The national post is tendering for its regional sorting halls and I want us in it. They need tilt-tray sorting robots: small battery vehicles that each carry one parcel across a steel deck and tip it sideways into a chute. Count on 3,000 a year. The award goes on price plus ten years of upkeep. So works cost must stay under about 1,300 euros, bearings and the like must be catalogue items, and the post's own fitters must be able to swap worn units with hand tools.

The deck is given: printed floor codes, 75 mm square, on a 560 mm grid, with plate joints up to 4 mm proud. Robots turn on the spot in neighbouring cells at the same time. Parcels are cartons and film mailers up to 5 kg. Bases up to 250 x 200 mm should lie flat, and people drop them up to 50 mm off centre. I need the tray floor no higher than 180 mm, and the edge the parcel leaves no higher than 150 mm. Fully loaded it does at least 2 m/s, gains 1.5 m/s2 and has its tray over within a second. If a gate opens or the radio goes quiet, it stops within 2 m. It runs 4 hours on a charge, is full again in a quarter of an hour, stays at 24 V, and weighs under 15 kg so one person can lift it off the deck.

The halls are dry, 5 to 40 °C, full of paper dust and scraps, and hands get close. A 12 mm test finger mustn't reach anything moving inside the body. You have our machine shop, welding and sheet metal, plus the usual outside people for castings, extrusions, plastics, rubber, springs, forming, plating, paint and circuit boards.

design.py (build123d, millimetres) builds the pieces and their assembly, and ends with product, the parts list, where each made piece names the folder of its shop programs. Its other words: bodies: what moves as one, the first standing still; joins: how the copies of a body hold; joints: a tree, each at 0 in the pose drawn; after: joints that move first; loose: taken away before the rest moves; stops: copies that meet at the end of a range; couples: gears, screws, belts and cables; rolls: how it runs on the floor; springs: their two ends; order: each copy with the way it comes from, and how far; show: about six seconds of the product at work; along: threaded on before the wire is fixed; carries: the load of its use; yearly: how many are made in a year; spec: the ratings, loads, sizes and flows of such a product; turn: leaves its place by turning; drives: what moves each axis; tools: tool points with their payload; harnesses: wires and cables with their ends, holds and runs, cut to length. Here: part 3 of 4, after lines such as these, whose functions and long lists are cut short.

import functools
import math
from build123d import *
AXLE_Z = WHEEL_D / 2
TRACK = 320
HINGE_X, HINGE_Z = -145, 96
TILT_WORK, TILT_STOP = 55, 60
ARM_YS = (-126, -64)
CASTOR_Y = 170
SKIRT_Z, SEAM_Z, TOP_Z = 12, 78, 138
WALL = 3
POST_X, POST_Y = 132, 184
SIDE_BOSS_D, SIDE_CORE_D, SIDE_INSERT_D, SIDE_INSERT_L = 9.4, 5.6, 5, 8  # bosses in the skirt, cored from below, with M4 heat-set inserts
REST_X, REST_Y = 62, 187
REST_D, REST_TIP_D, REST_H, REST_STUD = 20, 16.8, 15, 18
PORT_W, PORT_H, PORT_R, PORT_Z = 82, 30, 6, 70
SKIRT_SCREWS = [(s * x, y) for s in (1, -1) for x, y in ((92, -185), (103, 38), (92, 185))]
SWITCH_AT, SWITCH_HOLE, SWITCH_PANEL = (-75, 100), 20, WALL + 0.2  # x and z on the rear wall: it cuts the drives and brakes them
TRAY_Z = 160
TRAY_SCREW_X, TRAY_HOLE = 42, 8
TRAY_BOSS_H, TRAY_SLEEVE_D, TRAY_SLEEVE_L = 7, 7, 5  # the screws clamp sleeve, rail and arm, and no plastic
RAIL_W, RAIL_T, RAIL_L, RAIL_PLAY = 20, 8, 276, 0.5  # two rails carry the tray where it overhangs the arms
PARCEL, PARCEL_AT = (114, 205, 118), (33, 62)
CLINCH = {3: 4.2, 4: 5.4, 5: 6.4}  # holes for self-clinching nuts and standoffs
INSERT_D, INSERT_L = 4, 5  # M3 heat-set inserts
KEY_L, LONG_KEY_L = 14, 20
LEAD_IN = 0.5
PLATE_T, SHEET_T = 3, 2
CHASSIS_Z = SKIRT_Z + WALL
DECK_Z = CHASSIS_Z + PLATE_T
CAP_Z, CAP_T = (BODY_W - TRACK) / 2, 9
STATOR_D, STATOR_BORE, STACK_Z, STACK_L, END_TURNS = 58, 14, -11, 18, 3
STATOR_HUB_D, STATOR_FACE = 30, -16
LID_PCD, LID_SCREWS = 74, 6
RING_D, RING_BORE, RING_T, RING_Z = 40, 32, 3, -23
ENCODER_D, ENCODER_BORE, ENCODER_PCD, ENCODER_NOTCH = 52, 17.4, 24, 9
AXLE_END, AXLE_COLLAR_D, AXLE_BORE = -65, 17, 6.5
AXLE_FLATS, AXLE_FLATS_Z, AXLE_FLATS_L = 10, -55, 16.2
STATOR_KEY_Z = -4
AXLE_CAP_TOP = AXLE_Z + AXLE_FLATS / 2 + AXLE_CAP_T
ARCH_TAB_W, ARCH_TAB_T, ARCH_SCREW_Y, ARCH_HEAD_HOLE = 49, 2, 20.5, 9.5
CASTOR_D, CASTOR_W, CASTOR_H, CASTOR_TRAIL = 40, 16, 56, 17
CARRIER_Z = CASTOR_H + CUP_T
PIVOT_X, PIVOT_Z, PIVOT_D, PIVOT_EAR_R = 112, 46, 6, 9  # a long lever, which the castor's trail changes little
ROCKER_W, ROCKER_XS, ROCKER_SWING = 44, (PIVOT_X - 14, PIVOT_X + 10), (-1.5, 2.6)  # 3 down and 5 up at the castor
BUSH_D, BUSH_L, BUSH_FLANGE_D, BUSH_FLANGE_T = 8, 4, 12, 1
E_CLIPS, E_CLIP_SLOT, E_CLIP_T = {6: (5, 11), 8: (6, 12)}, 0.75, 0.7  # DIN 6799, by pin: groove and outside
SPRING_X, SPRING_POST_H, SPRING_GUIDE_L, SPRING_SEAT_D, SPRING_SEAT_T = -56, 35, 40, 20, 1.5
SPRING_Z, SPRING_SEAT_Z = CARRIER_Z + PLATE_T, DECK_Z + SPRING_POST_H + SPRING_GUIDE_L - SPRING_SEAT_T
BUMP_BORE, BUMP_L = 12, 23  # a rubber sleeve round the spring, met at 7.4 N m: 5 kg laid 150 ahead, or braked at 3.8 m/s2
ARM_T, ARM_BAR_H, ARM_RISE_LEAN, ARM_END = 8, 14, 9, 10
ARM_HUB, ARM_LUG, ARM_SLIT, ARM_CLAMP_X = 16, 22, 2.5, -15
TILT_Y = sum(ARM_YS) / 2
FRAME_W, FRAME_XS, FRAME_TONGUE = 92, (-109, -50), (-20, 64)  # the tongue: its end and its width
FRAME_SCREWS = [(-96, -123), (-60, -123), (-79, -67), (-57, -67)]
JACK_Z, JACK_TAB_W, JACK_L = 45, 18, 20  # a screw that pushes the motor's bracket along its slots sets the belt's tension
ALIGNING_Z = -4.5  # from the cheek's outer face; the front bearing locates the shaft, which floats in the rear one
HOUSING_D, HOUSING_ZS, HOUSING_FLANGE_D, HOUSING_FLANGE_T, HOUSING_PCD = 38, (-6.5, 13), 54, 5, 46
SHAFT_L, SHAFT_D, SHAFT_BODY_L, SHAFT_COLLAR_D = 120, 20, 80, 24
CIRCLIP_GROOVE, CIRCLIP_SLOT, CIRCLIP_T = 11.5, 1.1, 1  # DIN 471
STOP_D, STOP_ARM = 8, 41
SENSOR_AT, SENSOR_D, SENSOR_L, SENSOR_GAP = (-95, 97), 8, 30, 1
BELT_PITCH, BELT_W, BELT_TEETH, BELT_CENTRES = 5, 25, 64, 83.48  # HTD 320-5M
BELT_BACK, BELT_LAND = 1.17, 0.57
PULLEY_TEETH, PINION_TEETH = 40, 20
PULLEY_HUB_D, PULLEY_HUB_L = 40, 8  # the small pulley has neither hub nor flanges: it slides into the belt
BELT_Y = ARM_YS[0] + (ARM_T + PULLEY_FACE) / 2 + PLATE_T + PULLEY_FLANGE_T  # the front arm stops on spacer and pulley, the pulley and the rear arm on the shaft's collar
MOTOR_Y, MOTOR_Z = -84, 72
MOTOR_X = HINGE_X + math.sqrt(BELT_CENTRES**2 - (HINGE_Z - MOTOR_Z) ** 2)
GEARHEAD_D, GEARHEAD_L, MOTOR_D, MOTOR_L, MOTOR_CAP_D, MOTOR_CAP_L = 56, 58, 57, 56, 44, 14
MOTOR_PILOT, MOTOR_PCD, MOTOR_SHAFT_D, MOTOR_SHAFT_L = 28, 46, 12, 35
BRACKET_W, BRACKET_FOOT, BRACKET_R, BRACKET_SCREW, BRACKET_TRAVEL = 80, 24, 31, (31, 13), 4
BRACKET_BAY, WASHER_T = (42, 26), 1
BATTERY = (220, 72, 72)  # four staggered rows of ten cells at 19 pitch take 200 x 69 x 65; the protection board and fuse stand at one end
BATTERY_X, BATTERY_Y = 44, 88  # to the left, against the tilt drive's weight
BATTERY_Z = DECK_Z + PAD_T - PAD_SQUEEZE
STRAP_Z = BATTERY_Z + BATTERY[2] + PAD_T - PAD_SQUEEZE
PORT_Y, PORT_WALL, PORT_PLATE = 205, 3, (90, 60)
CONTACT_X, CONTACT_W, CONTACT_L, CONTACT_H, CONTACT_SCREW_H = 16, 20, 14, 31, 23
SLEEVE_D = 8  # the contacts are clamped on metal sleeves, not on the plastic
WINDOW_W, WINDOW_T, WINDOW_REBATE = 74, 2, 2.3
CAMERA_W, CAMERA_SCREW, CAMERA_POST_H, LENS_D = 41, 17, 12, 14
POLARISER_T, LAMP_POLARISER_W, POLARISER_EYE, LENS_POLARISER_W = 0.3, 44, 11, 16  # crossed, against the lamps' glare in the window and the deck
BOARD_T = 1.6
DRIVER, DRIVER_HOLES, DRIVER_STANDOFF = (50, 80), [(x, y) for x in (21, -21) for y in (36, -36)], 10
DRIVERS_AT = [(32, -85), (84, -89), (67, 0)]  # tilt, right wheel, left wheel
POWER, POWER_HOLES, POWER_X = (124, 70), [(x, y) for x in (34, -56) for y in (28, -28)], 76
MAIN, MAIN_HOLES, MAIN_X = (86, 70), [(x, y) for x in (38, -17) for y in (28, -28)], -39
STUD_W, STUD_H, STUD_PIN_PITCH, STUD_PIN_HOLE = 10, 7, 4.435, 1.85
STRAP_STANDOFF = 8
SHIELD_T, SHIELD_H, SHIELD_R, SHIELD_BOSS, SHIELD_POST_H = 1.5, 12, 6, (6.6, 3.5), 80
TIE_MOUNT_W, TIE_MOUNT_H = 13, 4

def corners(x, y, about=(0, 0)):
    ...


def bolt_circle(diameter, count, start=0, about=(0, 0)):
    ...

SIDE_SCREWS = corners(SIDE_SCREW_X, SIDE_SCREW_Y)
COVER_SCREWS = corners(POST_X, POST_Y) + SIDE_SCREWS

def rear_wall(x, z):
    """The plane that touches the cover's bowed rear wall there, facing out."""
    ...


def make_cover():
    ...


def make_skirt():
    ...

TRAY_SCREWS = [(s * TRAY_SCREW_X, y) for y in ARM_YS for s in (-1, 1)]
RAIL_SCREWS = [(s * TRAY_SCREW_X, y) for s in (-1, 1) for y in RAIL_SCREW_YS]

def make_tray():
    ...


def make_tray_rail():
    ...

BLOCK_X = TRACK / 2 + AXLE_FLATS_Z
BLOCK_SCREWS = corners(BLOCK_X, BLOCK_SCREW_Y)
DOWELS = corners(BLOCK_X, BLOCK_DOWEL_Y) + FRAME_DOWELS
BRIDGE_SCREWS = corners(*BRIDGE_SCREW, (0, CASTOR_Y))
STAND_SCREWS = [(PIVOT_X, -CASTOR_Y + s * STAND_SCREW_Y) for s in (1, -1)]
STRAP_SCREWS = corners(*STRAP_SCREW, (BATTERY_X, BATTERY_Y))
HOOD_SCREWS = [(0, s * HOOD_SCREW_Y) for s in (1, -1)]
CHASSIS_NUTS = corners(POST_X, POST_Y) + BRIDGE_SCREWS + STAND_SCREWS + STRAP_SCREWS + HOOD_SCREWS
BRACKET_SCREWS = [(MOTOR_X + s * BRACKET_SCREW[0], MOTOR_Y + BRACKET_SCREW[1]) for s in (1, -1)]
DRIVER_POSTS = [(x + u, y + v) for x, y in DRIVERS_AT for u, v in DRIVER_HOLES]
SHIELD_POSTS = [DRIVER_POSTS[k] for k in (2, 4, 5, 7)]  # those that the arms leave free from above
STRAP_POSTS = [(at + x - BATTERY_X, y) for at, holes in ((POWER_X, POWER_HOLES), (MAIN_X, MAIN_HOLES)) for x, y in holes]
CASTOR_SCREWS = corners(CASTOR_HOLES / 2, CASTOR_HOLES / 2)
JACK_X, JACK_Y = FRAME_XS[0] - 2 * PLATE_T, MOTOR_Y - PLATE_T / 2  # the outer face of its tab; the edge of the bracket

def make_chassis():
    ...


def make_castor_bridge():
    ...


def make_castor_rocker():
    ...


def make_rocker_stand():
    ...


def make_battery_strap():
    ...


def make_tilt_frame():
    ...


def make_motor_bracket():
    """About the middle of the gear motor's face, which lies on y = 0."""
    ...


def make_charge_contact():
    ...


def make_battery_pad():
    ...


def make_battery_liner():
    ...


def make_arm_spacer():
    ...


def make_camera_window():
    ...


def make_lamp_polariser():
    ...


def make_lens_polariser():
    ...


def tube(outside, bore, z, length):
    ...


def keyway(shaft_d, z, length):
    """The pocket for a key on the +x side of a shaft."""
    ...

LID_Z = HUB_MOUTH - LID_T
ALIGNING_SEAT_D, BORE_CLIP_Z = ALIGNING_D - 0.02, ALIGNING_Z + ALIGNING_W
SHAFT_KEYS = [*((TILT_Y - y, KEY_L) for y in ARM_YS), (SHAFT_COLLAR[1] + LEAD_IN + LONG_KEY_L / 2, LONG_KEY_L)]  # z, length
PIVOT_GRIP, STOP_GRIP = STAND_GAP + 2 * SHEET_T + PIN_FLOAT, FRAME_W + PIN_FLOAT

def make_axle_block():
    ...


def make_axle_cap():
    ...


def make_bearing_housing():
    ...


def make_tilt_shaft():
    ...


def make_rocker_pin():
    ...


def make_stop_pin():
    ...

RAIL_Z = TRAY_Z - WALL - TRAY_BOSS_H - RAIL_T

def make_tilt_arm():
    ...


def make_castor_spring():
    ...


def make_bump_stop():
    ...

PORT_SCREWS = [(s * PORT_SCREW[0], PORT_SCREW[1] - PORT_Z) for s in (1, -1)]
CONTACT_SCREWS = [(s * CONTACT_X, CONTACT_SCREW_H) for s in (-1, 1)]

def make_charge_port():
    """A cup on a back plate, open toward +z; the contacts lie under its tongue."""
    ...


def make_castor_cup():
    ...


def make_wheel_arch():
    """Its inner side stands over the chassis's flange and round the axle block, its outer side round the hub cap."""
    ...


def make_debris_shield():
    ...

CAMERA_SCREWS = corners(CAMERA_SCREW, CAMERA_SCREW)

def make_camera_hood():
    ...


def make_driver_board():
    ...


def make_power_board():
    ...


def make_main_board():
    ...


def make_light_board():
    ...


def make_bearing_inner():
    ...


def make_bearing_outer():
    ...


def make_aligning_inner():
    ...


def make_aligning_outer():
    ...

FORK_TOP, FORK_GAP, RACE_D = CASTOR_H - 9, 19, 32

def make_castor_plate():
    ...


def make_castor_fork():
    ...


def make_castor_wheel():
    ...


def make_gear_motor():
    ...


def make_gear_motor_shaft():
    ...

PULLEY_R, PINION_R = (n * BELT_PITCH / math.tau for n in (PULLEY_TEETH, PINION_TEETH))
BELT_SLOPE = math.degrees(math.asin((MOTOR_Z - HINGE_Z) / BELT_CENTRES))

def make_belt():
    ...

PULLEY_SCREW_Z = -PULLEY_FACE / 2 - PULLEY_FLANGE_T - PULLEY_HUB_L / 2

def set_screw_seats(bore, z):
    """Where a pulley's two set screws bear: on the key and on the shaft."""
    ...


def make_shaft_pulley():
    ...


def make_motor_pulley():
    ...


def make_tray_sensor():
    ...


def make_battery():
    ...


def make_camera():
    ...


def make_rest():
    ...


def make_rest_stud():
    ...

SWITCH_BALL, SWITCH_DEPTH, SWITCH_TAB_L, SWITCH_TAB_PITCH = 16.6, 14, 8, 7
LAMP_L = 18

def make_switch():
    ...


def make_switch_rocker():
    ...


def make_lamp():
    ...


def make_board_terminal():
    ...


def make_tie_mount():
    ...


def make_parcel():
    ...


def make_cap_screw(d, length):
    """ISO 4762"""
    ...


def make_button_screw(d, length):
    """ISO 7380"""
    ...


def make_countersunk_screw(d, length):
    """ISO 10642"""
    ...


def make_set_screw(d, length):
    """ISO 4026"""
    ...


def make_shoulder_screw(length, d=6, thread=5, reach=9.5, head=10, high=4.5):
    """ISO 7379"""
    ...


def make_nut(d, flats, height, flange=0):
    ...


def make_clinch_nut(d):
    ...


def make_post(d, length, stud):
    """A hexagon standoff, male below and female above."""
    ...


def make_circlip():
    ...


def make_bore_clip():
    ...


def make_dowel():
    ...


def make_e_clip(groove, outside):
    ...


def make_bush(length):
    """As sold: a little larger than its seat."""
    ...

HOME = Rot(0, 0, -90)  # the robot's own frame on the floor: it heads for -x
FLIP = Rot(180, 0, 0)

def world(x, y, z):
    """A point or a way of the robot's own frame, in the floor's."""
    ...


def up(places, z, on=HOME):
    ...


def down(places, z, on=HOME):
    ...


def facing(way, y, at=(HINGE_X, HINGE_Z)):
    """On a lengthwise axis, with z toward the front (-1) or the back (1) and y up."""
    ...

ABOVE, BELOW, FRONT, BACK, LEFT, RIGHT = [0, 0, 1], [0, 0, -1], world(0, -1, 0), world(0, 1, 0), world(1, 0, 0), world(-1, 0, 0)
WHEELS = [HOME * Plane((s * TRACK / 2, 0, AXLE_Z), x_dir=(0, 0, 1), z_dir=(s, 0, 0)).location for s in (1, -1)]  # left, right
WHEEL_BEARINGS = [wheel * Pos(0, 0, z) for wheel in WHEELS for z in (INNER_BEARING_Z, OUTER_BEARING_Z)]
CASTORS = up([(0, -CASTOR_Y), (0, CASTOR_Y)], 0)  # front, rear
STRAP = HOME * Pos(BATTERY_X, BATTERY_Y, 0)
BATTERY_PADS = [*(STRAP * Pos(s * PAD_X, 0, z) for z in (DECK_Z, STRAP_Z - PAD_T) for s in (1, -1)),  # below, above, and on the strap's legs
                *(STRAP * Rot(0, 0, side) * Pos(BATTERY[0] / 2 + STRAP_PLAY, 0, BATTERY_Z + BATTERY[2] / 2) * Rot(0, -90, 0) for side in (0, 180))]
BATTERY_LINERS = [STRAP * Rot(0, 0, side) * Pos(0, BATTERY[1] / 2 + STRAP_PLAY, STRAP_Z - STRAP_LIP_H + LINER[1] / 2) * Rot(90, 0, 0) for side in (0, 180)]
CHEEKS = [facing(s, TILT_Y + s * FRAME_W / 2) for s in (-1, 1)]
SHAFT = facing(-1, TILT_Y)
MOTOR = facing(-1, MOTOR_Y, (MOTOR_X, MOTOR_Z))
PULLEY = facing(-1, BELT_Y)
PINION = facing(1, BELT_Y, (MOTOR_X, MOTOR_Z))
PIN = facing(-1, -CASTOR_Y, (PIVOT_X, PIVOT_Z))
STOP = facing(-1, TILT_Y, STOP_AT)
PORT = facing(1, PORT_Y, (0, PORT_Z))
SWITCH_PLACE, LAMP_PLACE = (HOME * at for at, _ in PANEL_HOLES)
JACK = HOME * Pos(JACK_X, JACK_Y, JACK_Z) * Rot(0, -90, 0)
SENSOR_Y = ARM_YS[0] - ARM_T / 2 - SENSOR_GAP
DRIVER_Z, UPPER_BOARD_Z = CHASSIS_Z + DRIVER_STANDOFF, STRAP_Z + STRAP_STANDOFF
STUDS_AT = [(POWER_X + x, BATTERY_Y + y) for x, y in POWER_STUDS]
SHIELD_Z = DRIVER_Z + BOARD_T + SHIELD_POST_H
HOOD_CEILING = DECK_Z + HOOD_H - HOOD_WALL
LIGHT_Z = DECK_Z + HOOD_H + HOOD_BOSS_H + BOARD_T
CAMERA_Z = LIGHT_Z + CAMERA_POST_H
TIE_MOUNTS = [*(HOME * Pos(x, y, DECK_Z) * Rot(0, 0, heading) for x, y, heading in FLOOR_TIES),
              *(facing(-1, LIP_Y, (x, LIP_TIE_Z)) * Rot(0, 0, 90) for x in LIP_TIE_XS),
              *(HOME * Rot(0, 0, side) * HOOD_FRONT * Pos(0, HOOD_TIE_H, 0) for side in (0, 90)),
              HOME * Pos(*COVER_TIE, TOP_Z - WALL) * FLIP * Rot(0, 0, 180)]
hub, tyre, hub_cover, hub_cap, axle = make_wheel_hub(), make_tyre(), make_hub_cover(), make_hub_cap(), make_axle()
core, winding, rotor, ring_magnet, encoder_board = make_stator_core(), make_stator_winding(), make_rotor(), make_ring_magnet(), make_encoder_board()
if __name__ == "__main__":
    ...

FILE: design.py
    inner_ring, outer_ring, axle_block, axle_cap = make_bearing_inner(), make_bearing_outer(), make_axle_block(), make_axle_cap()
    castor_plate, castor_fork, castor_wheel, bush = make_castor_plate(), make_castor_fork(), make_castor_wheel(), make_bush(BUSH_L)
    arm, housing, circlip, contact, driver_board = make_tilt_arm(), make_bearing_housing(), make_circlip(), make_charge_contact(), make_driver_board()
    rest, rest_stud, tie_mount, insert = make_rest(), make_rest_stud(), make_tie_mount(), tube(INSERT_D, 3, -INSERT_L, INSERT_L)
    wheel_arch, battery_pad = make_wheel_arch(), make_battery_pad()
    assembly = Compound(children=[
        HOME * make_chassis(),  # Chassis-1
        *[at * make_clinch_nut(4) for at in down(CHASSIS_NUTS, CHASSIS_Z)],  # Chassis nut
        *[at * make_clinch_nut(4) for at in up(SKIRT_SCREWS, DECK_Z)],  # Skirt nut
        HOME * Pos(SPRING_X, -CASTOR_Y, CHASSIS_Z) * FLIP * make_clinch_nut(5),  # Spring post nut-1
        *[at * tube(CLINCH[3], 3, 0, DRIVER_STANDOFF) for at in up(DRIVER_POSTS, CHASSIS_Z)],  # Driver standoff
        *[at * make_dowel() for at in up(DOWELS, CHASSIS_Z)],  # Dowel

        *[HOME * Pos(s * BLOCK_X, 0, DECK_Z) * axle_block for s in (1, -1)],  # Axle block
        *[at * make_button_screw(5, 12) for at in down(BLOCK_SCREWS, CHASSIS_Z)],  # Axle block screw
        *[HOME * Pos(s * BLOCK_X, 0, AXLE_Z + AXLE_FLATS / 2) * axle_cap for s in (1, -1)],  # Axle cap
        *[at * make_cap_screw(5, 20) for at in up(BLOCK_SCREWS, AXLE_CAP_TOP)],  # Axle cap screw
        *[HOME * Rot(0, 0, side) * wheel_arch for side in (0, 180)],  # Wheel arch
        *[at * make_button_screw(3, 8) for at in up(corners(BLOCK_X, ARCH_SCREW_Y), AXLE_CAP_TOP + ARCH_TAB_T)],  # Arch screw
        *[wheel * axle for wheel in WHEELS],  # Axle
        *[wheel * keyway(STATOR_BORE, STATOR_KEY_Z, KEY_L) for wheel in WHEELS],  # Stator key
        *[wheel * core for wheel in WHEELS],  # Stator core
        *[wheel * winding for wheel in WHEELS],  # Stator winding
        *[wheel * Pos(0, 0, STATOR_FACE) * FLIP * encoder_board for wheel in WHEELS],  # Encoder board
        *[at * make_cap_screw(2, 6) for wheel in WHEELS for at in down(bolt_circle(ENCODER_PCD, 2, 90), STATOR_FACE - BOARD_T, wheel)],  # Encoder screw
        *[at * inner_ring for at in WHEEL_BEARINGS],  # Wheel bearing inner
        *[at * outer_ring for at in WHEEL_BEARINGS],  # Wheel bearing outer
        *[wheel * hub for wheel in WHEELS],  # Wheel hub
        *[wheel * tyre for wheel in WHEELS],  # Tyre
        *[wheel * rotor for wheel in WHEELS],  # Rotor
        *[wheel * hub_cover for wheel in WHEELS],  # Hub cover
        *[wheel * Pos(0, 0, RING_Z) * ring_magnet for wheel in WHEELS],  # Ring magnet
        *[at * make_cap_screw(3, 12) for wheel in WHEELS for at in down(bolt_circle(LID_PCD, LID_SCREWS), LID_Z, wheel)],  # Hub screw
        *[wheel * hub_cap for wheel in WHEELS],  # Hub cap
        *[wheel * Pos(0, 0, CAP_Z) * make_countersunk_screw(4, 10) for wheel in WHEELS],  # Hub cap screw

        *[at * castor_plate for at in CASTORS],  # Castor plate
        *[at * castor_fork for at in CASTORS],  # Castor fork
        *[at * Location((0, CASTOR_TRAIL, CASTOR_D / 2), (0, 90, 0)) * castor_wheel for at in CASTORS],  # Castor wheel
        *[at * make_castor_cup() for at in CASTORS],  # Castor cup
        *[at * make_button_screw(4, 10) for castor in CASTORS for at in down(CASTOR_SCREWS, CASTOR_H - SHEET_T, castor)],  # Castor screw
        *[at * make_clinch_nut(4) for castor, t in zip(CASTORS, (PLATE_T, SHEET_T)) for at in up(CASTOR_SCREWS, CARRIER_Z + t, castor)],  # Castor nut
        CASTORS[0] * make_castor_rocker(),  # Castor rocker-1
        *[facing(s, -CASTOR_Y + s * ROCKER_W / 2, (PIVOT_X, PIVOT_Z)) * bush for s in (-1, 1)],  # Rocker bush
        HOME * Pos(PIVOT_X, -CASTOR_Y, 0) * make_rocker_stand(),  # Rocker stand-1
        *[at * make_button_screw(4, 8) for at in up(STAND_SCREWS, DECK_Z + SHEET_T)],  # Stand screw
        PIN * make_rocker_pin(),  # Rocker pin-1
        *[PIN * Pos(0, 0, z) * Rot(0, 0, -90) * make_e_clip(*E_CLIPS[PIVOT_D]) for z in (PIVOT_GRIP / 2, -PIVOT_GRIP / 2 - E_CLIP_T)],  # Rocker clip
        HOME * Pos(SPRING_X, -CASTOR_Y, DECK_Z) * make_post(5, SPRING_POST_H, 8),  # Spring post-1
        HOME * Pos(SPRING_X, -CASTOR_Y, DECK_Z + SPRING_POST_H) * make_shoulder_screw(SPRING_GUIDE_L),  # Spring guide-1
        HOME * Pos(SPRING_X, -CASTOR_Y, SPRING_SEAT_Z) * tube(SPRING_SEAT_D, 6.4, 0, SPRING_SEAT_T),  # Spring seat-1
        HOME * Pos(SPRING_X, -CASTOR_Y, SPRING_SEAT_Z - BUMP_L) * make_bump_stop(),  # Bump stop-1
        HOME * Pos(SPRING_X, -CASTOR_Y, SPRING_Z) * make_castor_spring(),  # Castor spring-1
        CASTORS[1] * make_castor_bridge(),  # Castor bridge-1
        *[at * make_button_screw(4, 8) for at in up(BRIDGE_SCREWS, DECK_Z + SHEET_T)],  # Bridge screw

        PORT * make_charge_port(),  # Charge port-1
        *[at * make_clinch_nut(4) for at in down(PORT_SCREWS, -SHEET_T, PORT)],  # Port nut
        *[at * make_button_screw(4, 8) for at in up(PORT_SCREWS, WALL, PORT)],  # Port screw
        *[PORT * Pos(x, 0, 0) * contact for x, _ in CONTACT_SCREWS],  # Charge contact
        *[at * make_button_screw(5, 12) for at in down(CONTACT_SCREWS, -SHEET_T, PORT)],  # Contact screw
        *[at * tube(SLEEVE_D, 5.3, 0, WALL) for at in up(CONTACT_SCREWS, 0, PORT)],  # Contact sleeve
        *[at * make_nut(5, 8, 5, 11.8) for at in up(CONTACT_SCREWS, WALL, PORT)],  # Contact nut

        HOME * Pos(0, TILT_Y, 0) * make_tilt_frame(),  # Tilt frame-1
        *[at * make_clinch_nut(5) for at in up(FRAME_SCREWS, DECK_Z + PLATE_T)],  # Frame nut
        *[at * make_button_screw(5, 10) for at in down(FRAME_SCREWS, CHASSIS_Z)],  # Frame screw
        SHAFT * make_tilt_shaft(),  # Tilt shaft-1
        *[SHAFT * Pos(0, 0, z) * keyway(SHAFT_D, 0, length) for z, length in SHAFT_KEYS[:2]],  # Arm key
        SHAFT * keyway(SHAFT_D, *SHAFT_KEYS[2]),  # Pulley key-1
        *[facing(-1, y) * arm for y in ARM_YS],  # Tilt arm
        facing(-1, ARM_YS[0] + ARM_T / 2 + PLATE_T) * make_arm_spacer(),  # Arm spacer-1
        *[HOME * Pos(HINGE_X + ARM_CLAMP_X, y, HINGE_Z + ARM_HUB) * make_cap_screw(4, 25) for y in ARM_YS],  # Arm screw
        *[at * housing for at in CHEEKS],  # Bearing housing
        *[at * make_cap_screw(3, 8) for cheek in CHEEKS for at in up(bolt_circle(HOUSING_PCD, 4, 45), HOUSING_FLANGE_T, cheek)],  # Housing screw
        *[at * Pos(0, 0, ALIGNING_Z) * make_aligning_inner() for at in CHEEKS],  # Tilt bearing inner
        *[at * Pos(0, 0, ALIGNING_Z) * make_aligning_outer() for at in CHEEKS],  # Tilt bearing outer
        *[at * Pos(0, 0, BORE_CLIP_Z) * make_bore_clip() for at in CHEEKS],  # Bore clip
        CHEEKS[0] * Pos(0, 0, BORE_CLIP_Z + CIRCLIP_SLOT - CIRCLIP_T) * circlip,  # Circlip-1
        PULLEY * make_shaft_pulley(),  # Shaft pulley-1
        *[PULLEY * seat * Pos(0, 0, 6) * make_set_screw(5, 6) for seat in set_screw_seats(SHAFT_D, PULLEY_SCREW_Z)],  # Shaft pulley screw
        PINION * make_motor_pulley(),  # Motor pulley-1
        *[PINION * seat * Pos(0, 0, 5) * make_set_screw(4, 5) for seat in set_screw_seats(MOTOR_SHAFT_D, 0)],  # Motor pulley screw
        facing(-1, BELT_Y + BELT_W / 2) * Rot(0, 0, BELT_SLOPE) * make_belt(),  # Belt-1
        MOTOR * make_gear_motor(),  # Gear motor-1
        MOTOR * make_gear_motor_shaft(),  # Gear motor shaft-1
        *[at * make_button_screw(4, 10) for at in up(bolt_circle(MOTOR_PCD, 4, 45), PLATE_T, MOTOR)],  # Motor screw
        HOME * Pos(MOTOR_X, MOTOR_Y, MOTOR_Z) * make_motor_bracket(),  # Motor bracket-1
        *[at * make_clinch_nut(5) for at in up(BRACKET_SCREWS, DECK_Z + 2 * PLATE_T)],  # Bracket nut
        *[at * tube(10, 5.3, 0, WASHER_T) for at in down(BRACKET_SCREWS, DECK_Z)],  # Bracket washer
        *[at * make_button_screw(5, 10) for at in down(BRACKET_SCREWS, DECK_Z - WASHER_T)],  # Bracket screw
        JACK * Pos(0, 0, JACK_X + JACK_L + BRACKET_W / 2 - MOTOR_X) * make_cap_screw(4, JACK_L),  # Jack screw-1
        JACK * make_nut(4, 7, 3.2),  # Jack nut-1
        STOP * make_stop_pin(),  # Stop pin-1
        *[STOP * Pos(0, 0, z) * Rot(0, 0, -90) * make_e_clip(*E_CLIPS[STOP_D]) for z in (STOP_GRIP / 2, -STOP_GRIP / 2 - E_CLIP_T)],  # Stop clip
        facing(-1, SENSOR_Y, SENSOR_AT) * make_tray_sensor(),  # Tray sensor-1
        *[facing(s, TILT_Y + (PLATE_T * (1 + s) - FRAME_W) / 2, SENSOR_AT) * make_nut(SENSOR_D, 13, 4) for s in (-1, 1)],  # Sensor nut

        HOME * Pos(0, 0, DECK_Z + WINDOW_REBATE - WINDOW_T) * make_camera_window(),  # Camera window-1
        HOME * Pos(0, 0, DECK_Z) * make_camera_hood(),  # Camera hood-1
        *[at * make_button_screw(4, 8) for at in up(HOOD_SCREWS, DECK_Z + WALL)],  # Hood screw
        HOME * Pos(0, 0, HOOD_CEILING - POLARISER_T) * make_lamp_polariser(),  # Lamp polariser-1
        HOME * Pos(0, 0, HOOD_CEILING - 2 * POLARISER_T) * Rot(0, 0, 90) * make_lens_polariser(),  # Lens polariser-1
        *[at * insert for at in up(CAMERA_SCREWS, LIGHT_Z - BOARD_T)],  # Hood insert
        HOME * Pos(0, 0, LIGHT_Z) * FLIP * make_light_board(),  # Light board-1
        *[at * make_post(3, CAMERA_POST_H, 6) for at in up(CAMERA_SCREWS, LIGHT_Z)],  # Camera post
        HOME * Pos(0, 0, CAMERA_Z) * make_camera(),  # Camera-1
        *[at * make_button_screw(3, 6) for at in up(CAMERA_SCREWS, CAMERA_Z + BOARD_T)],  # Camera screw

        *[at * battery_pad for at in BATTERY_PADS],  # Battery pad
        *[at * make_battery_liner() for at in BATTERY_LINERS],  # Battery liner
        STRAP * Pos(0, 0, BATTERY_Z) * make_battery(),  # Battery-1
        STRAP * make_battery_strap(),  # Battery strap-1
        *[at * make_button_screw(4, 8) for at in up(STRAP_SCREWS, DECK_Z + SHEET_T)],  # Strap screw
        *[at * tube(CLINCH[3], 3, 0, STRAP_STANDOFF) for at in up(STRAP_POSTS, STRAP_Z, STRAP)],  # Strap standoff
        HOME * Pos(POWER_X, BATTERY_Y, UPPER_BOARD_Z) * make_power_board(),  # Power board-1
        *[at * make_board_terminal() for at in up(STUDS_AT, UPPER_BOARD_Z + BOARD_T)],  # Board terminal

        *[at * make_button_screw(5, 6) for at in up(STUDS_AT, UPPER_BOARD_Z + BOARD_T + STUD_H)],  # Terminal screw
        HOME * Pos(MAIN_X, BATTERY_Y, UPPER_BOARD_Z) * make_main_board(),  # Main board-1
        *[at * make_button_screw(3, 6) for at in up(STRAP_POSTS, UPPER_BOARD_Z + BOARD_T, STRAP)],  # Board screw
        *[at * driver_board for at in up(DRIVERS_AT, DRIVER_Z)],  # Driver board
        *[at * make_button_screw(3, 6) for at in up([p for p in DRIVER_POSTS if p not in SHIELD_POSTS], DRIVER_Z + BOARD_T)],  # Driver screw
        *[at * make_post(3, SHIELD_POST_H, 6) for at in up(SHIELD_POSTS, DRIVER_Z + BOARD_T)],  # Shield post
        HOME * Pos(0, 0, SHIELD_Z) * make_debris_shield(),  # Debris shield-1
        *[at * make_button_screw(3, 8) for at in up(SHIELD_POSTS, SHIELD_Z + SHIELD_BOSS[1])],  # Shield screw
        *[at * tie_mount for at in TIE_MOUNTS],  # Tie mount

        HOME * make_skirt(),  # Skirt-1
        *[at * tube(SIDE_INSERT_D, 4, -SIDE_INSERT_L, SIDE_INSERT_L) for at in up(SIDE_SCREWS, SEAM_Z)],  # Skirt insert
        *[at * make_button_screw(4, 8) for at in down(SKIRT_SCREWS, SKIRT_Z)],  # Skirt screw
        *[at * make_post(4, SEAM_Z - DECK_Z, 6) for at in up(corners(POST_X, POST_Y), DECK_Z)],  # Cover post
        HOME * make_cover(),  # Cover-1
        *[at * make_cap_screw(4, 10) for at in up(COVER_SCREWS, SEAM_Z + WALL)],  # Cover screw
        *[at * rest for at in up(corners(REST_X, REST_Y), TOP_Z)],  # Rest
        *[at * rest_stud for at in up(corners(REST_X, REST_Y), TOP_Z)],  # Rest stud
        *[at * make_nut(6, 10, 6, 14.2) for at in down(corners(REST_X, REST_Y), TOP_Z - WALL)],  # Rest nut
        SWITCH_PLACE * make_switch(),  # Switch-1
        SWITCH_PLACE * make_switch_rocker(),  # Switch rocker-1
        LAMP_PLACE * make_lamp(),  # Lamp-1
        LAMP_PLACE * Pos(0, 0, -WALL) * FLIP * make_nut(8, 10, 2),  # Lamp nut-1
        HOME * make_tray(),  # Tray-1
        *[at * insert for at in down(RAIL_SCREWS, RAIL_Z + RAIL_T)],  # Tray insert
        *[HOME * Pos(s * TRAY_SCREW_X, 0, RAIL_Z) * make_tray_rail() for s in (-1, 1)],  # Tray rail
        *[at * make_button_screw(3, 12) for at in down(RAIL_SCREWS, RAIL_Z)],  # Rail screw
        *[at * tube(TRAY_SLEEVE_D, 4.3, 0, TRAY_SLEEVE_L) for at in up(TRAY_SCREWS, RAIL_Z + RAIL_T)],  # Tray sleeve
        *[at * make_cap_screw(4, 25) for at in up(TRAY_SCREWS, RAIL_Z + RAIL_T + TRAY_SLEEVE_L)],  # Tray screw
        HOME * Pos(*PARCEL_AT, TRAY_Z) * make_parcel(),  # Parcel-1
    ])


# ---------------------------------------------------------------- wiring


def socket(board, ref, **more):
    return {"board": board, "ref": ref, **more}


def end(on, by, at, out, **more):
    return {"on": on, "by": by, "at": world(*at), "out": out, **more}


def tied(k, bundle):
    """A tie round a bundle of that diameter on a tie mount."""
    top = Plane(TIE_MOUNTS[k - 1]).offset(TIE_MOUNT_H + bundle / 2 + 0.1)
    return {"tie": f"Tie mount-{k}", "at": list(top.origin), "along": list(top.x_dir)}


def run(*via, **more):
    return {"via": [world(*stop) if isinstance(stop, tuple) else stop for stop in via], **more}


def wires(start, stop, size, cores, amps=0.05):
    """Pin to pin; cores: the nets with their colours, from pin 1 on."""
    return [[net, f"{start}.{pin}", f"{stop}.{pin}", f"{size} {colour}", amps] for pin, (net, colour) in enumerate(cores.items(), 1)]


def link(name, start, stop, via, size, cores, amps=0.05, holds=None, after="Board screw-1", **more):
    """A harness without branches."""
    return {"name": name, "after": after, "ends": {"a": start, "b": stop}, "holds": holds or {}, "runs": [run("a", *via, "b", **more)], "wires": wires("a", "b", size, cores, amps)}


PHASES = {"U": "yellow", "V": "green", "W": "blue"}
ENCODER = {"+3V3": "red", "GND": "black", "ENC_A": "white", "ENC_B": "grey", "ENC_PWM": "violet"}
CAN = {"CANH": "yellow", "CANL": "green", "GND": "black"}
DRIVE_BUS = {**CAN, "+24V": "red"}  # with the drivers' logic supply
POWER_BOARD, MAIN_BOARD = "Power board-1", "Main board-1"
TILT_DRIVER, RIGHT_DRIVER, LEFT_DRIVER = "Driver board-1", "Driver board-2", "Driver board-3"
BATTERY_BACK = BATTERY_Y + BATTERY[1] / 2


def outlet(name):
    return {f"VM_{name}>VM": "red", "GND": "black"}


def stud(k):
    return end(f"Board terminal-{k}", "ring M5", (*STUDS_AT[k - 1], UPPER_BOARD_Z + BOARD_T + STUD_H), BACK, row=ABOVE, after="Board screw-1")


def contact_ring(k):
    return end(f"Charge contact-{k}", "ring M5", (-CONTACT_SCREWS[k - 1][0], PORT_Y - SHEET_T, PORT_Z + CONTACT_SCREW_H), ABOVE, row=FRONT)


def behind(on, by, place, depth, **more):
    """An end at the back of a part in the cover's wall."""
    back = Plane(place).offset(-depth)
    return {"on": on, "by": by, "at": list(back.origin), "out": list(-back.z_dir), "row": list(back.y_dir), **more}


def wheel_harness(name, k, s, driver, holds, runs):
    """Phase and encoder leads meet in the axle's slot, and are sealed in where they leave its bore."""
    def at(radius, z):
        return s * (TRACK / 2 + z), 0, AXLE_Z + radius

    inward = world(-s, 0, 0)
    return {"name": name, "after": f"Encoder screw-{2 * k}",
            "ends": {"coils": end(f"Stator core-{k}", "lead", at(11.5, STATOR_FACE), inward, row=BACK, pitch=1.8), "pads": socket(f"Encoder board-{k}", "J1", by="solder", out=inward),
                     "phases": socket(driver, "J2", fitted_in_place=True, after="Driver screw-1"), "encoder": socket(driver, "J3", fitted_in_place=True, after="Driver screw-1")},
            "holds": {"slot": {"at": world(*at(0, -30)), "along": inward}, "seal": {"by": "glue", "on": f"Axle-{k}", "at": world(*at(0, AXLE_END + 3)), "along": inward}, **holds},
            "runs": [run("coils", 20, at(6, -22), "slot", dressed=True), run("pads", 18, at(-6, -23), "slot", dressed=True), run("slot", 32.5, "seal", cover="shrink"), *runs],
            "wires": wires("coils", "phases", "AWG20 PTFE", PHASES, 4) + wires("pads", "encoder", "AWG28 PTFE", ENCODER, 0.02)}


# Rails
#   BAT+   battery, 24 V, behind its own 50 A fuse, on a keyed XT90 plug
#   CHG+   the contacts in the port, 27 V, 40 A, to BAT+ through an ideal diode: they are never live from the battery, and a charger wakes a flat robot;
#          the charger ends the charge, and behind it the battery's protection board
#   VM     drives, 24 V, from BAT+ through a 15 A fuse, a soft-start transistor and relay K1; an 8 A fuse at each outlet
#   +24V   controller, K1's coil and, by the CAN cable's fourth core, the drivers' logic (0.2 A), from BAT+ through a 2 A fuse and the switch in the rear wall
#   +5V    1 A, from +24V on the power board: main board, camera and light
#   +12V and +3V3 are made from +24V on each driver: gates, processor, CAN, encoder and tray sensor stay alive while VM is cut
# Stop
#   The robot brakes first, then cuts its drives. The deck's stop buttons and gates act by radio. On their command, or 200 ms after the last heartbeat on the bus,
#   the wheels' drivers run down one ramp of 2.5 m/s2 on their encoders, within rated torque: 1 s and 1.25 m from full speed, 1.75 m with the 200 ms.
#   The main board's watchdog latches at the same time, and its timer drops K1 1.5 s later, whatever the processors do. That cuts VM from the battery and lays it
#   on 1 ohm; the drivers short the windings and go on counting, and a raised tray sinks slowly. A late heartbeat restarts nothing: the latch must be armed anew,
#   once V_RAIL has shown that K1 fell.
#   The switch or a lost supply drops K1 at once, and the motors brake into the resistor through their bridges' diodes: 1.6 m with a full load.
# Loads
#   left and right hub motor, 4 A (10 A peak), and their encoders: Driver board-3 and -2, J2 and J3, by "Left motor" and "Right motor"
#   tilt motor, 3 A (limited to 3.5), and its encoder: Driver board-1, J2 and J3, by "Tilt motor"; tray sensor: its J6, by "Tray sensor"
#     lowering, its driver adds 2 N m at most to the tray's weight (under 40 N at the arms' knees and the rails) and takes the last 15 degrees at 45 a second
#   camera and light: Main board-1, J4 and J5; battery's protection board and the drivers: its J3 and J2, on one CAN bus
HARNESSES = [
    wheel_harness("Left motor", 1, 1, LEFT_DRIVER, {}, [run("seal", 68, (80, 4, 48), (68, 26, 56), "phases"), run("seal", 46, (81, -3, 47), (82, -14, 48), "encoder")]),
    wheel_harness("Right motor", 2, -1, RIGHT_DRIVER, {"t1": tied(1, 3.5), "t2": tied(2, 3.5), "fork": {"at": world(66, -68, 50), "along": LEFT}},
                  [run("seal", 55, (-80, -1, 40), (-67, -8, 29), "t1", 65, (-56, -35, 27), (-44, -43, 29), (-30, -52, 27), "t2", 92, (8, -64, 38), (40, -68, 50), "fork"),
                   run("fork", 34, (80, -62, 54), "phases"), run("fork", 70, (90, -76, 50), (103, -98, 47), "encoder")]),
    {"name": "Tilt motor", "after": "Frame screw-1",
     "ends": {"coils": end("Gear motor-1", "lead", (MOTOR_X, 20, MOTOR_Z + MOTOR_D / 2), ABOVE), "cap": end("Gear motor-1", "lead", (MOTOR_X, 37, MOTOR_Z + MOTOR_CAP_D / 2), ABOVE),
              "phases": socket(TILT_DRIVER, "J2"), "encoder": socket(TILT_DRIVER, "J3")},
     "holds": {"join": {"at": world(-42, -12, 104), "along": FRONT}, "hood": tied(11, 6.1)},
     "runs": [run("coils", 53, (-56, 14, 113), "join"), run("cap", 72, (-55, 31, 110), "join"), run("join", 80, (-38, -34, 90), (-18, -37, 69), "hood", cover="spiral"),
              run("hood", 52, (25, -43, 62), "phases"), run("hood", 113, (26, -40, 62), (46, -58, 56), (51, -88, 52), "encoder")],
     "wires": wires("coils", "phases", "AWG20 silicone", PHASES, 4) + wires("cap", "encoder", "AWG28", ENCODER, 0.02)},
    link("Tray sensor", end("Tray sensor-1", "lead", (SENSOR_AT[0], SENSOR_Y - SENSOR_L, SENSOR_AT[1]), FRONT), socket(TILT_DRIVER, "J6"),
         [107, (-96, -177, 84), (-100, -160, 40), "t1", 84, (-50, -148, 24), (-37, -139, 24), (-29, -123, 27), "t2", 62, (1, -115, 40), (14, -115, 50)], "AWG26", {"+12V": "brown", "HOME": "black", "GND": "blue"},
         holds={"t1": tied(6, 2.6), "t2": tied(7, 2.6)}, after="Frame screw-1", cover="sleeve"),

    link("Battery", end("Battery-1", "lead", (90, BATTERY_BACK, 44), BACK, row=LEFT, pitch=11), socket(POWER_BOARD, "J3", mm2=10), [130, (90, 176, 76)],
         "10 mm2 silicone", {"GND": "black", "BAT+": "red"}, 40, after="Shield screw-1"),
    # The charge leads go under the contacts' screws on the bench, and come into the robot with the port
    link("Charge plus", contact_ring(1), stud(2), [109, (26, 180, 124)], "10 mm2 silicone", {"CHG+": "red"}, 40, after="Charge contact-1"),
    link("Charge minus", contact_ring(2), stud(1), [106, (-4, 180, 124)], "10 mm2 silicone", {"GND": "black"}, 40, after="Charge contact-2"),
    {"name": "Front supply", "after": "Board screw-1",
     "ends": {"j5": socket(POWER_BOARD, "J5"), "j6": socket(POWER_BOARD, "J6"), "tilt": socket(TILT_DRIVER, "J1"), "right": socket(RIGHT_DRIVER, "J1")},
     "holds": {"lip": tied(8, 5.6), "hood": tied(12, 5.6)},
     "runs": [run("j5", 70, (38, 52, 129), (42, 43, 110), "lip", cover="twisted"), run("j6", 70, (50, 52, 129), (46, 43, 110), "lip", cover="twisted"), run("lip", 56, (40, 26, 66), "hood"),
              run("hood", 111, (34, -44, 70), (17, -78, 62), "tilt", cover="twisted"), run("hood", 118, (48, -44, 68), (64, -80, 62), "right", cover="twisted")],
     "wires": wires("j5", "tilt", "AWG18 silicone", outlet("TILT"), 4) + wires("j6", "right", "AWG18 silicone", outlet("RIGHT"), 4)},
    link("Left supply", socket(POWER_BOARD, "J7"), socket(LEFT_DRIVER, "J1"), [70, (68, 52, 129), (68, 43, 110), "lip", 76, (60, 20, 66)],
         "AWG18 silicone", outlet("LEFT"), 4, {"lip": tied(9, 4.6)}, cover="twisted"),
    link("Board link", socket(POWER_BOARD, "J9"), socket(MAIN_BOARD, "J1"), [44, (9, 80, 126)], "AWG26",
         {"+24V": "brown", "GND": "black", "+5V": "red", "DRIVE_EN": "orange", "V_BAT": "white", "V_CHG": "grey", "V_RAIL": "violet"}, 0.7),

    link("Battery CAN", end("Battery-1", "lead", (-30, BATTERY_BACK, 68), BACK), socket(MAIN_BOARD, "J3"), [82, (-27, 137, 84), (-17, 127, 120)], "AWG26", CAN, cover="twisted"),
    link("Drive CAN", socket(MAIN_BOARD, "J2", after="Board screw-1"), socket(TILT_DRIVER, "J5"),
         [68, (-24, 51, 121), "lip", 76, (-45, 42, 36), "t1", 51, "t2", 95, (-40, -52, 21), (-12, -68, 22), "t3", 75, (5, -108, 44), (28, -115, 48)], "AWG26", DRIVE_BUS, 0.2,
         holds={"lip": {**tied(10, 2.4), "after": "Board screw-1"}, "t1": tied(3, 2.4), "t2": tied(4, 2.4), "t3": tied(5, 2.4)}, after="Driver screw-1", cover="twisted"),
    link("Right CAN", socket(TILT_DRIVER, "J4"), socket(RIGHT_DRIVER, "J5"), [65, (64, -115, 50)], "AWG26", DRIVE_BUS, 0.2, after="Driver screw-1", cover="twisted"),
    link("Left CAN", socket(RIGHT_DRIVER, "J4"), socket(LEFT_DRIVER, "J4"), [130, (93, -112, 58), (78, -48, 61)], "AWG26", DRIVE_BUS, 0.2, after="Driver screw-1", cover="twisted"),
    link("Camera", socket(MAIN_BOARD, "J4"), end("Camera-1", "JST PH 5", (-14, 0, CAMERA_Z + BOARD_T + 6), ABOVE, row=BACK), [84, (-37, 49, 125), (-19, 9, 127)], "AWG28",
         {"+5V": "red", "GND": "black", "CAM_TX": "white", "CAM_RX": "green", "STROBE": "yellow"}, 0.2),
    link("Light", socket(MAIN_BOARD, "J5"), socket("Light board-1", "J1"), [68, (-22, 49, 121), (-6, 31, 117)], "AWG26", {"+5V": "red", "LIGHT": "black"}, 0.2, cover="twisted"),
    {"name": "Cover", "after": "Lamp nut-1",
     "ends": {"switch": behind("Switch-1", "spade 4.8", SWITCH_PLACE, SWITCH_DEPTH + 1, pitch=SWITCH_TAB_PITCH),
              "lamp": behind("Lamp-1", "lead", LAMP_PLACE, LAMP_L), "plug": socket(POWER_BOARD, "J8")},
     "holds": {"relief": tied(13, 4)},  # the loop behind it lets the cover be lifted to pull the plug
     "runs": [run("switch", 95, (-80, 170, 102), (-104, 158, 118), "relief"), run("lamp", 80, (-98, 175, 104), (-106, 156, 122), "relief"),
              run("relief", 185, (-62, 150, 118), (-40, 150, 92), (-8, 142, 100), (10, 118, 127), "plug", cover="sleeve")],
     "wires": [["KEY", "plug.1", "switch.1", "AWG22 red", 0.3], ["+24V", "plug.2", "switch.2", "AWG22 orange", 0.3],
               ["+24V", "plug.3", "lamp.1", "AWG26 red", 0.02], ["GND", "plug.4", "lamp.2", "AWG26 black", 0.02]]},
]


# ---------------------------------------------------------------- product

PITCH = {2: 0.4, 3: 0.5, 4: 0.7, 5: 0.8, 6: 1}


def copies(name, count, first=1):
    return [f"{name}-{k}" for k in range(first, first + count)]


def made(material, finish, *names):
    return {name: {"folder": name.lower().replace(" ", "_"), "material": material, "finish": finish} for name in names}


def standard(size, *names, **more):
    return {name: {"bought": size, **more} for name in names}


def unit(name, material, finish, grams, **more):
    return {"bought": name, "material": material, "finish": finish, "grams": grams, **more}


def thread(male, d, start, end, at=(0, 0), pitch=None):
    return {"male": male, "d": d, "pitch": pitch or PITCH[d], "from": [*at, start], "to": [*at, end]}


def post(d, length, stud, grams):
    return unit(f"male-female hexagon standoff M{d} x {length} + {stud}, brass", "brass", "nickel", grams, threads=[thread(True, d, 0, -stud), thread(False, d, length, length - 2 * d - 1)])


def pulley(teeth, bore, screw, z, radius, grams):
    seats = [Plane(seat) for seat in set_screw_seats(bore, z)]
    holes = [{"male": False, "d": screw, "pitch": PITCH[screw], "from": list(Vector(0, 0, z) + seat.z_dir * radius), "to": list(seat.origin)} for seat in seats]
    return unit(f"timing pulley HTD 5M, {teeth} teeth, {BELT_W} mm belt, bore {bore}, keyway", "aluminium", "aluminium", grams, threads=holes)


def put(names, way=None, travel=40, **more):
    return {"put": [names] if isinstance(names, str) else names, **({"from": way, "travel": travel} if way else {}), **more}


def group(name, *steps):
    return {"group": name, "steps": list(steps)}


def hinge(name, on, at, axis, **more):
    return {"name": name, "type": "hinge", "on": on, "moves": name, "at": world(*at), "axis": axis, **more}


def bearing(kind, k):
    return [f"{kind} bearing inner-{k}", f"{kind} bearing outer-{k}"]


def wheel_body(k):
    return [f"{name}-{k}" for name in ("Wheel hub", "Tyre", "Rotor", "Hub cover", "Ring magnet", "Hub cap", "Hub cap screw")] + copies("Wheel bearing outer", 2, 2 * k - 1) + copies("Hub screw", 6, 6 * k - 5)


def wheel_joins(k):
    return [[f"Tyre-{k}", f"Wheel hub-{k}", "overmould"], [f"Rotor-{k}", f"Wheel hub-{k}", "glue"], [f"Ring magnet-{k}", f"Hub cover-{k}", "glue"], [f"Stator core-{k}", f"Axle-{k}", "glue"],
            [f"Wheel bearing outer-{2 * k - 1}", f"Hub cover-{k}", "press"], [f"Wheel bearing outer-{2 * k}", f"Wheel hub-{k}", "press"],
            *([screw, f"Wheel hub-{k}", "glue"] for screw in [f"Hub cap screw-{k}", *copies("Hub screw", 6, 6 * k - 5)])]  # thread lock


def wheel_steps(k, outside, inside):
    return [group(f"hub {k}", put(f"Wheel hub-{k}"), put(f"Tyre-{k}", in_place="poured"),  # injected round the hub in its mould
                  put(bearing("Wheel", 2 * k), inside, 50), put(f"Rotor-{k}", inside, 50)),
            group(f"hub cover {k}", put(f"Hub cover-{k}"), put(bearing("Wheel", 2 * k - 1), outside), put(f"Ring magnet-{k}", outside)),
            group(f"hub motor {k}", put(f"Axle-{k}"), put(f"Stator key-{k}", ABOVE), put([f"Stator core-{k}", f"Stator winding-{k}"], outside, 50), put(f"Encoder board-{k}", inside, 60),
                  put(copies("Encoder screw", 2, 2 * k - 1), inside, 60), put(f"@hub cover {k}", inside, 60), put(f"@hub {k}", outside, 50), put(copies("Hub screw", 6, 6 * k - 5), inside, 60)),
            put(f"@hub motor {k}", ABOVE, 100)]


HUB_MOTOR = "frameless outer-rotor brushless motor 58 x 18, 24 V, 80 W, 4 A, 1.2 N m, 640 rpm"
GEAR_MOTOR = "brushless servo motor 57 mm, 24 V, 80 W, 3000 rpm, with 3.3 V encoder and planetary gearbox 50:1"
CASTOR = "swivel castor, top plate 50 x 50, 40 x 16 polyurethane on two sealed 695 ball bearings, 25 kg, 3 m/s"
REST = "conical rubber buffer 20 x 15, stud M6 x 18"
SWITCH = "round rocker switch, hole 20, panel to 3, on-off, 6 A 250 V"
ALIGNING = "self-aligning ball bearing 2201-2RS, 12 x 32 x 14"
LAMP = "red LED pilot light in an M8 bezel, 24 V 15 mA, with leads"
FLOOR_MOUNTS, LIP_MOUNTS, HOOD_MOUNTS, COVER_MOUNT = copies("Tie mount", 7), copies("Tie mount", 3, 8), copies("Tie mount", 2, 11), "Tie mount-13"
PARCEL_WAY = world(-math.cos(math.radians(9)), 0, math.sin(math.radians(9)))  # it slides over the tray's low side
PARCEL_SLIDE, PARCEL_TOPPLES_AT = 280, world(58, PARCEL_AT[1], 38)

product = {
    "name": "Tilt-tray parcel sorting robot",
    "yearly": 3000,
    "pieces": {
        **made("ABS", "#fdc20e plastic", "Tray"),
        **made("PC-ABS V0", "#17171a plastic", "Cover", "Skirt", "Charge port"),
        **made("ABS", "black plastic", "Camera hood", "Castor cup", "Wheel arch", "Debris shield"),
        **made("rubber NBR", "black rubber", "Bump stop"),
        **made("acetate", "clear", "Lamp polariser", "Lens polariser"),  # linear polarising film
        **made("TPU", "black rubber", "Tyre"),
        **made("aluminium 5052-H32", "aluminium", "Chassis", "Arm spacer"),
        **made("aluminium 6061-T6", "aluminium", "Wheel hub", "Hub cover", "Hub cap", "Axle block", "Axle cap", "Bearing housing", "Tilt arm"),
        **made("aluminium 6061-T6", "#fdc20e paint", "Tray rail"),
        **made("mild steel S235", "zinc steel", "Tilt frame", "Motor bracket", "Castor rocker"),
        **made("steel DC01", "zinc steel", "Castor bridge", "Rocker stand", "Battery strap"),
        **made("steel C45", "blackened steel", "Axle", "Tilt shaft", "Stop pin"),
        **made("stainless steel 303", "stainless steel", "Rocker pin"),
        **made("spring steel", "steel", "Castor spring"),
        **made("copper", "silver", "Charge contact"),
        **made("acrylic", "clear", "Camera window"),
        **made("foam", "dark grey foam", "Battery pad", "Battery liner"),
        **made("FR4", "green", "Driver board", "Power board", "Main board", "Light board", "Encoder board"),
        "Stator core": unit(HUB_MOTOR, "laminated silicon steel", "steel", 230, threads=[thread(False, 2, STATOR_FACE, STATOR_FACE + 6, at) for at in bolt_circle(ENCODER_PCD, 2, 90)]),
        "Stator winding": unit(HUB_MOTOR, "copper", "copper", 95),
        "Rotor": unit(HUB_MOTOR, "steel ring with neodymium magnets", "nickel", 128),
        "Ring magnet": unit("encoder ring magnet 40 x 32 x 3, 14 poles on its face", "bonded neodymium", "black paint", 8),
        "Gear motor": unit(GEAR_MOTOR, "steel and aluminium", "dark grey paint", 1350, threads=[thread(False, 4, 0, -10, at) for at in bolt_circle(MOTOR_PCD, 4, 45)]),
        "Gear motor shaft": unit(GEAR_MOTOR, "steel C45", "steel", 42),
        "Shaft pulley": pulley(PULLEY_TEETH, SHAFT_D, 5, PULLEY_SCREW_Z, PULLEY_HUB_D / 2, 230),
        "Motor pulley": pulley(PINION_TEETH, MOTOR_SHAFT_D, 4, 0, PINION_R - BELT_LAND, 36),
        "Belt": unit("timing belt HTD 5M, 25 wide, endless, 320 long, 64 teeth", "rubber", "black rubber", 27, flexible=True),
        "Tray sensor": unit("inductive proximity sensor M8 x 30, 4 mm, NPN, 10 to 30 V", "stainless steel", "nickel", 12, threads=[thread(True, SENSOR_D, 0, SENSOR_L - 4, pitch=1)]),
        "Castor plate": unit(CASTOR, "zinc steel", "zinc steel", 52),
        "Castor fork": unit(CASTOR, "zinc steel", "zinc steel", 54),
        "Castor wheel": unit(CASTOR, "polyurethane", "dark grey plastic", 20),
        "Battery": unit("lithium titanate battery pack 24 V 6 Ah, 10S4P 18650, with protection board, 50 A fuse, thermistor and CAN, 220 x 72 x 72", "cells in a PVC sleeve", "#2457a6 plastic", 2000),
        "Camera": unit("code reader camera module, global shutter, M12 lens, UART, 5 V 1 W", "FR4", "black plastic", 22),
        "Rest": unit(REST, "rubber", "black rubber", 4.3),
        "Rest stud": unit(REST, "zinc steel", "zinc steel", 6.4, threads=[thread(True, 6, 0, -REST_STUD)]),
        "Switch": unit(SWITCH, "PA6", "black plastic", 4.1),
        "Switch rocker": unit(SWITCH, "PC", "black plastic", 1.6),
        "Lamp": unit(LAMP, "brass", "nickel", 4.2, threads=[thread(True, 8, 0, 2 - LAMP_L, pitch=0.75)]),
        "Lamp nut": unit(LAMP, "brass", "nickel", 0.6, threads=[thread(False, 8, 0, 2, pitch=0.75)]),
        "Parcel": unit("postal carton 205 x 114 x 118", "card", "#d6a565 paint", 300, prop=True),
        "Board terminal": unit("solder-in screw terminal M5, 10 x 10 x 7, 70 A", "brass", "nickel", 4.6, threads=[thread(False, 5, STUD_H, LEAD_IN)]),
        "Tie mount": unit("self-adhesive cable tie mount 13 x 13", "PA6", "white plastic", 0.3),
        "Rocker bush": unit("flanged plain bush 6 x 8 x 4, flange 12, plastic", "PA6", "dark grey plastic", 0.22),
        "Spring seat": unit("mudguard washer 6.4 x 20 x 1.5", "zinc steel", "zinc steel", 3.3),
        "Spring guide": unit("shoulder screw 6 x 40, M5, ISO 7379, 12.9", "alloy steel 12.9", "blackened steel", 12.6, threads=[thread(True, 5, -2.4, -9.5)]),
        "Circlip": unit("shaft circlip DIN 471 12 x 1, groove 11.5 x 1.1", "spring steel", "blackened steel", 0.5, flexible=True),
        "Bore clip": unit("bore circlip DIN 472 32 x 1.2, groove 33.7 x 1.3", "spring steel", "blackened steel", 2.6, flexible=True),
        "Tilt bearing inner": unit(ALIGNING, "bearing steel 100Cr6", "steel", 13),
        "Tilt bearing outer": unit(ALIGNING, "bearing steel 100Cr6", "steel", 42),
        "Tray sleeve": unit("steel spacer 4.3 x 7 x 5", "zinc steel", "zinc steel", 0.9),
        "Pulley key": unit("round-ended key 6 x 6 x 20, DIN 6885 A", "steel C45", "steel", 5.3),
        "Arm key": unit("round-ended key 6 x 6 x 14, DIN 6885 A", "steel C45", "steel", 3.6),
        "Stator key": unit("round-ended key 4 x 4 x 14, DIN 6885 A", "steel C45", "steel", 1.7),
        "Contact sleeve": unit("brass spacer 5.3 x 8 x 3", "brass", "nickel", 0.7),
        "Contact nut": unit("serrated flange nut DIN 6923 M5", "zinc steel", "zinc steel", 2.1, threads=[thread(False, 5, 0, 5)]),
        "Rest nut": unit("serrated flange nut DIN 6923 M6", "zinc steel", "zinc steel", 3.8, threads=[thread(False, 6, 0, 6)]),
        "Cover post": post(4, SEAM_Z - DECK_Z, 6, 21),
        "Spring post": post(5, SPRING_POST_H, 8, 14),
        "Shield post": post(3, SHIELD_POST_H, 6, 17.5),
        "Camera post": post(3, CAMERA_POST_H, 6, 2.6),
        **standard("BEARING 6001", "Wheel bearing inner", "Wheel bearing outer"),
        **standard("ISO2338 4x8", "Dowel"),
        **standard("CLINCH M4", "Chassis nut", "Skirt nut", "Castor nut", "Port nut"),
        **standard("CLINCH M5", "Spring post nut", "Frame nut", "Bracket nut"),
        **standard("STANDOFF M3x10", "Driver standoff"),
        **standard("STANDOFF M3x8", "Strap standoff"),
        **standard("INSERT M3x5", "Hood insert", "Tray insert"),
        **standard("INSERT M4x8", "Skirt insert"),
        # Screws that are neither glued nor under a serrated nut come with a nylon locking patch, DIN 267-28
        **standard("ISO7380 M3x6", "Board screw", "Driver screw", "Camera screw"),
        **standard("ISO7380 M3x8", "Arch screw", "Shield screw"),
        **standard("ISO7380 M3x12", "Rail screw"),
        **standard("ISO7380 M4x8", "Stand screw", "Bridge screw", "Port screw", "Hood screw", "Strap screw", "Skirt screw"),
        **standard("ISO7380 M4x10", "Motor screw", "Castor screw"),
        **standard("ISO7380 M5x6", "Terminal screw"),
        **standard("ISO7380 M5x10", "Frame screw", "Bracket screw"),
        **standard("ISO7380 M5x12", "Axle block screw", "Contact screw"),
        **standard("ISO4762 M2x6", "Encoder screw"),
        **standard("ISO4762 M3x12", "Hub screw"),
        **standard("ISO4762 M3x8", "Housing screw"),
        **standard("ISO4762 M4x10", "Cover screw", finish="stainless steel"),
        **standard("ISO4762 M4x20", "Jack screw"),
        **standard("ISO4032 M4", "Jack nut"),
        **standard("ISO4762 M5x20", "Axle cap screw"),
        **standard("ISO4762 M4x25", "Arm screw"),
        **standard("ISO10642 M4x10", "Hub cap screw", finish="stainless steel"),
        **standard("ISO4762 M4x25", "Tray screw", finish="stainless steel"),
        **standard("ISO4026 M5x6", "Shaft pulley screw"),
        **standard("ISO4026 M4x5", "Motor pulley screw"),
        **standard("ISO7089 M5", "Bracket washer"),
        **standard("ISO4035 M8x1", "Sensor nut"),
        **standard("DIN6799 5", "Rocker clip", flexible=True),
        **standard("DIN6799 6", "Stop clip", flexible=True),
    },
    "bodies": {
        "frame": ["Chassis-1"],
        "left wheel": wheel_body(1),
        "right wheel": wheel_body(2),
        "tilt": ["Tray-1", "Tilt shaft-1", "Shaft pulley-1", "Pulley key-1", "Arm spacer-1", "Circlip-1", *copies("Tray screw", 4), *copies("Tray sleeve", 4), *copies("Tray insert", 8), *copies("Rail screw", 8),
                 *(copy for name in ("Tilt arm", "Arm key", "Arm screw", "Shaft pulley screw", "Tilt bearing inner", "Tray rail") for copy in copies(name, 2))],
        "tilt motor": ["Gear motor shaft-1", "Motor pulley-1", *copies("Motor pulley screw", 2)],
        "rocker": ["Castor rocker-1", "Castor plate-1", "Castor cup-1", *copies("Rocker bush", 2), *copies("Castor screw", 4), *copies("Castor nut", 4)],
        "front swivel": ["Castor fork-1"],
        "front castor": ["Castor wheel-1"],
        "rear swivel": ["Castor fork-2"],
        "rear castor": ["Castor wheel-2"],
        "switch": ["Switch rocker-1"],
        "parcel": ["Parcel-1"],
    },
    "joins": [
        *wheel_joins(1), *wheel_joins(2),
        *([part, host, "press"] for host, parts in {
            "Chassis-1": copies("Chassis nut", len(CHASSIS_NUTS)) + copies("Skirt nut", 6) + copies("Driver standoff", 12) + copies("Dowel", len(DOWELS)) + ["Spring post nut-1"],
            "Castor rocker-1": copies("Castor nut", 4) + copies("Rocker bush", 2),
            "Castor bridge-1": copies("Castor nut", 4, 5) + copies("Port nut", 2),
            "Tilt frame-1": copies("Frame nut", 4),
            "Motor bracket-1": copies("Bracket nut", 2),
            "Battery strap-1": copies("Strap standoff", 8),
            "Camera hood-1": copies("Hood insert", 4),  # knurled, and melted in hot
            "Tray-1": copies("Tray insert", 8),
            "Skirt-1": copies("Skirt insert", 4),
            "Bearing housing-1": ["Tilt bearing outer-1"],
            "Bearing housing-2": ["Tilt bearing outer-2"],
        }.items() for part in parts),
        *([arm, "Tilt shaft-1", "clamp"] for arm in copies("Tilt arm", 2)),
        *([screw, f"{name}-1", "glue"] for name in ("Shaft pulley", "Motor pulley") for screw in copies(f"{name} screw", 2)),  # thread lock
        *([terminal, POWER_BOARD, "solder"] for terminal in copies("Board terminal", 2)),
        ["Switch-1", "Cover-1", "snap"],
        *([part, "Chassis-1", "glue"] for part in copies("Battery pad", 2) + FLOOR_MOUNTS),
        *([mount, "Battery strap-1", "glue"] for mount in copies("Battery pad", 4, 3) + copies("Battery liner", 2) + LIP_MOUNTS),
        *([part, "Camera hood-1", "glue"] for part in ["Camera window-1", "Lamp polariser-1", *HOOD_MOUNTS]),
        ["Lens polariser-1", "Lamp polariser-1", "glue"],
        ["Bump stop-1", "Spring seat-1", "glue"],
        [COVER_MOUNT, "Cover-1", "glue"],
    ],
    "joints": [
        hinge("left wheel", "frame", (TRACK / 2, 0, AXLE_Z), LEFT),
        hinge("right wheel", "frame", (-TRACK / 2, 0, AXLE_Z), LEFT),
        hinge("tilt", "frame", (HINGE_X, TILT_Y, HINGE_Z), FRONT, range=[0, TILT_STOP]),
        hinge("tilt motor", "frame", (MOTOR_X, MOTOR_Y, MOTOR_Z), FRONT),
        hinge("rocker", "frame", (PIVOT_X, -CASTOR_Y, PIVOT_Z), BACK, range=list(ROCKER_SWING), lifted=True),
        hinge("front swivel", "rocker", (0, -CASTOR_Y, FORK_TOP), ABOVE),
        hinge("front castor", "front swivel", (0, CASTOR_TRAIL - CASTOR_Y, CASTOR_D / 2), LEFT),
        hinge("rear swivel", "frame", (0, CASTOR_Y, FORK_TOP), ABOVE),
        hinge("rear castor", "rear swivel", (0, CASTOR_TRAIL + CASTOR_Y, CASTOR_D / 2), LEFT),
        hinge("switch", "frame", rear_wall(*SWITCH_AT).position, list(-Plane(SWITCH_PLACE).x_dir), range=[0, 20], holds_by=["Switch-1", "Switch rocker-1"]),
        {"name": "parcel", "type": "turn-slide", "on": "tilt", "moves": "parcel", "at": PARCEL_TOPPLES_AT, "axis": PARCEL_WAY, "about": FRONT,
         "range": {"slide": [0, PARCEL_SLIDE], "turn": [0, 90]}, "after": {"parcel.slide": PARCEL_SLIDE}, "loose": True},
    ],
    "stops": [
        {"joint": "tilt", "at": 0, "between": ["Tray-1", "Rest-1"]},
        {"joint": "tilt", "at": TILT_STOP, "between": ["Tilt arm-2", "Stop pin-1"]},
        {"joint": "rocker", "at": ROCKER_SWING[0], "between": ["Castor rocker-1", "Spring post-1"]},
        {"joint": "rocker", "at": ROCKER_SWING[1], "between": ["Castor rocker-1", "Bump stop-1"]},
    ],
    "couples": [{"follows": "tilt motor", "drive": "tilt", "between": ["Motor pulley-1", "Shaft pulley-1"], "belt": "Belt-1", "ratio": PULLEY_TEETH / PINION_TEETH}],
    "springs": [{"copy": "Castor spring-1", "from": ["rocker", world(SPRING_X, -CASTOR_Y, SPRING_Z)], "to": ["frame", world(SPRING_X, -CASTOR_Y, SPRING_SEAT_Z)]}],
    "rolls": {"along": FRONT, "wheels": [["left wheel", "Tyre-1"], ["right wheel", "Tyre-2"], ["front castor", "Castor wheel-1"], ["rear castor", "Castor wheel-2"]]},
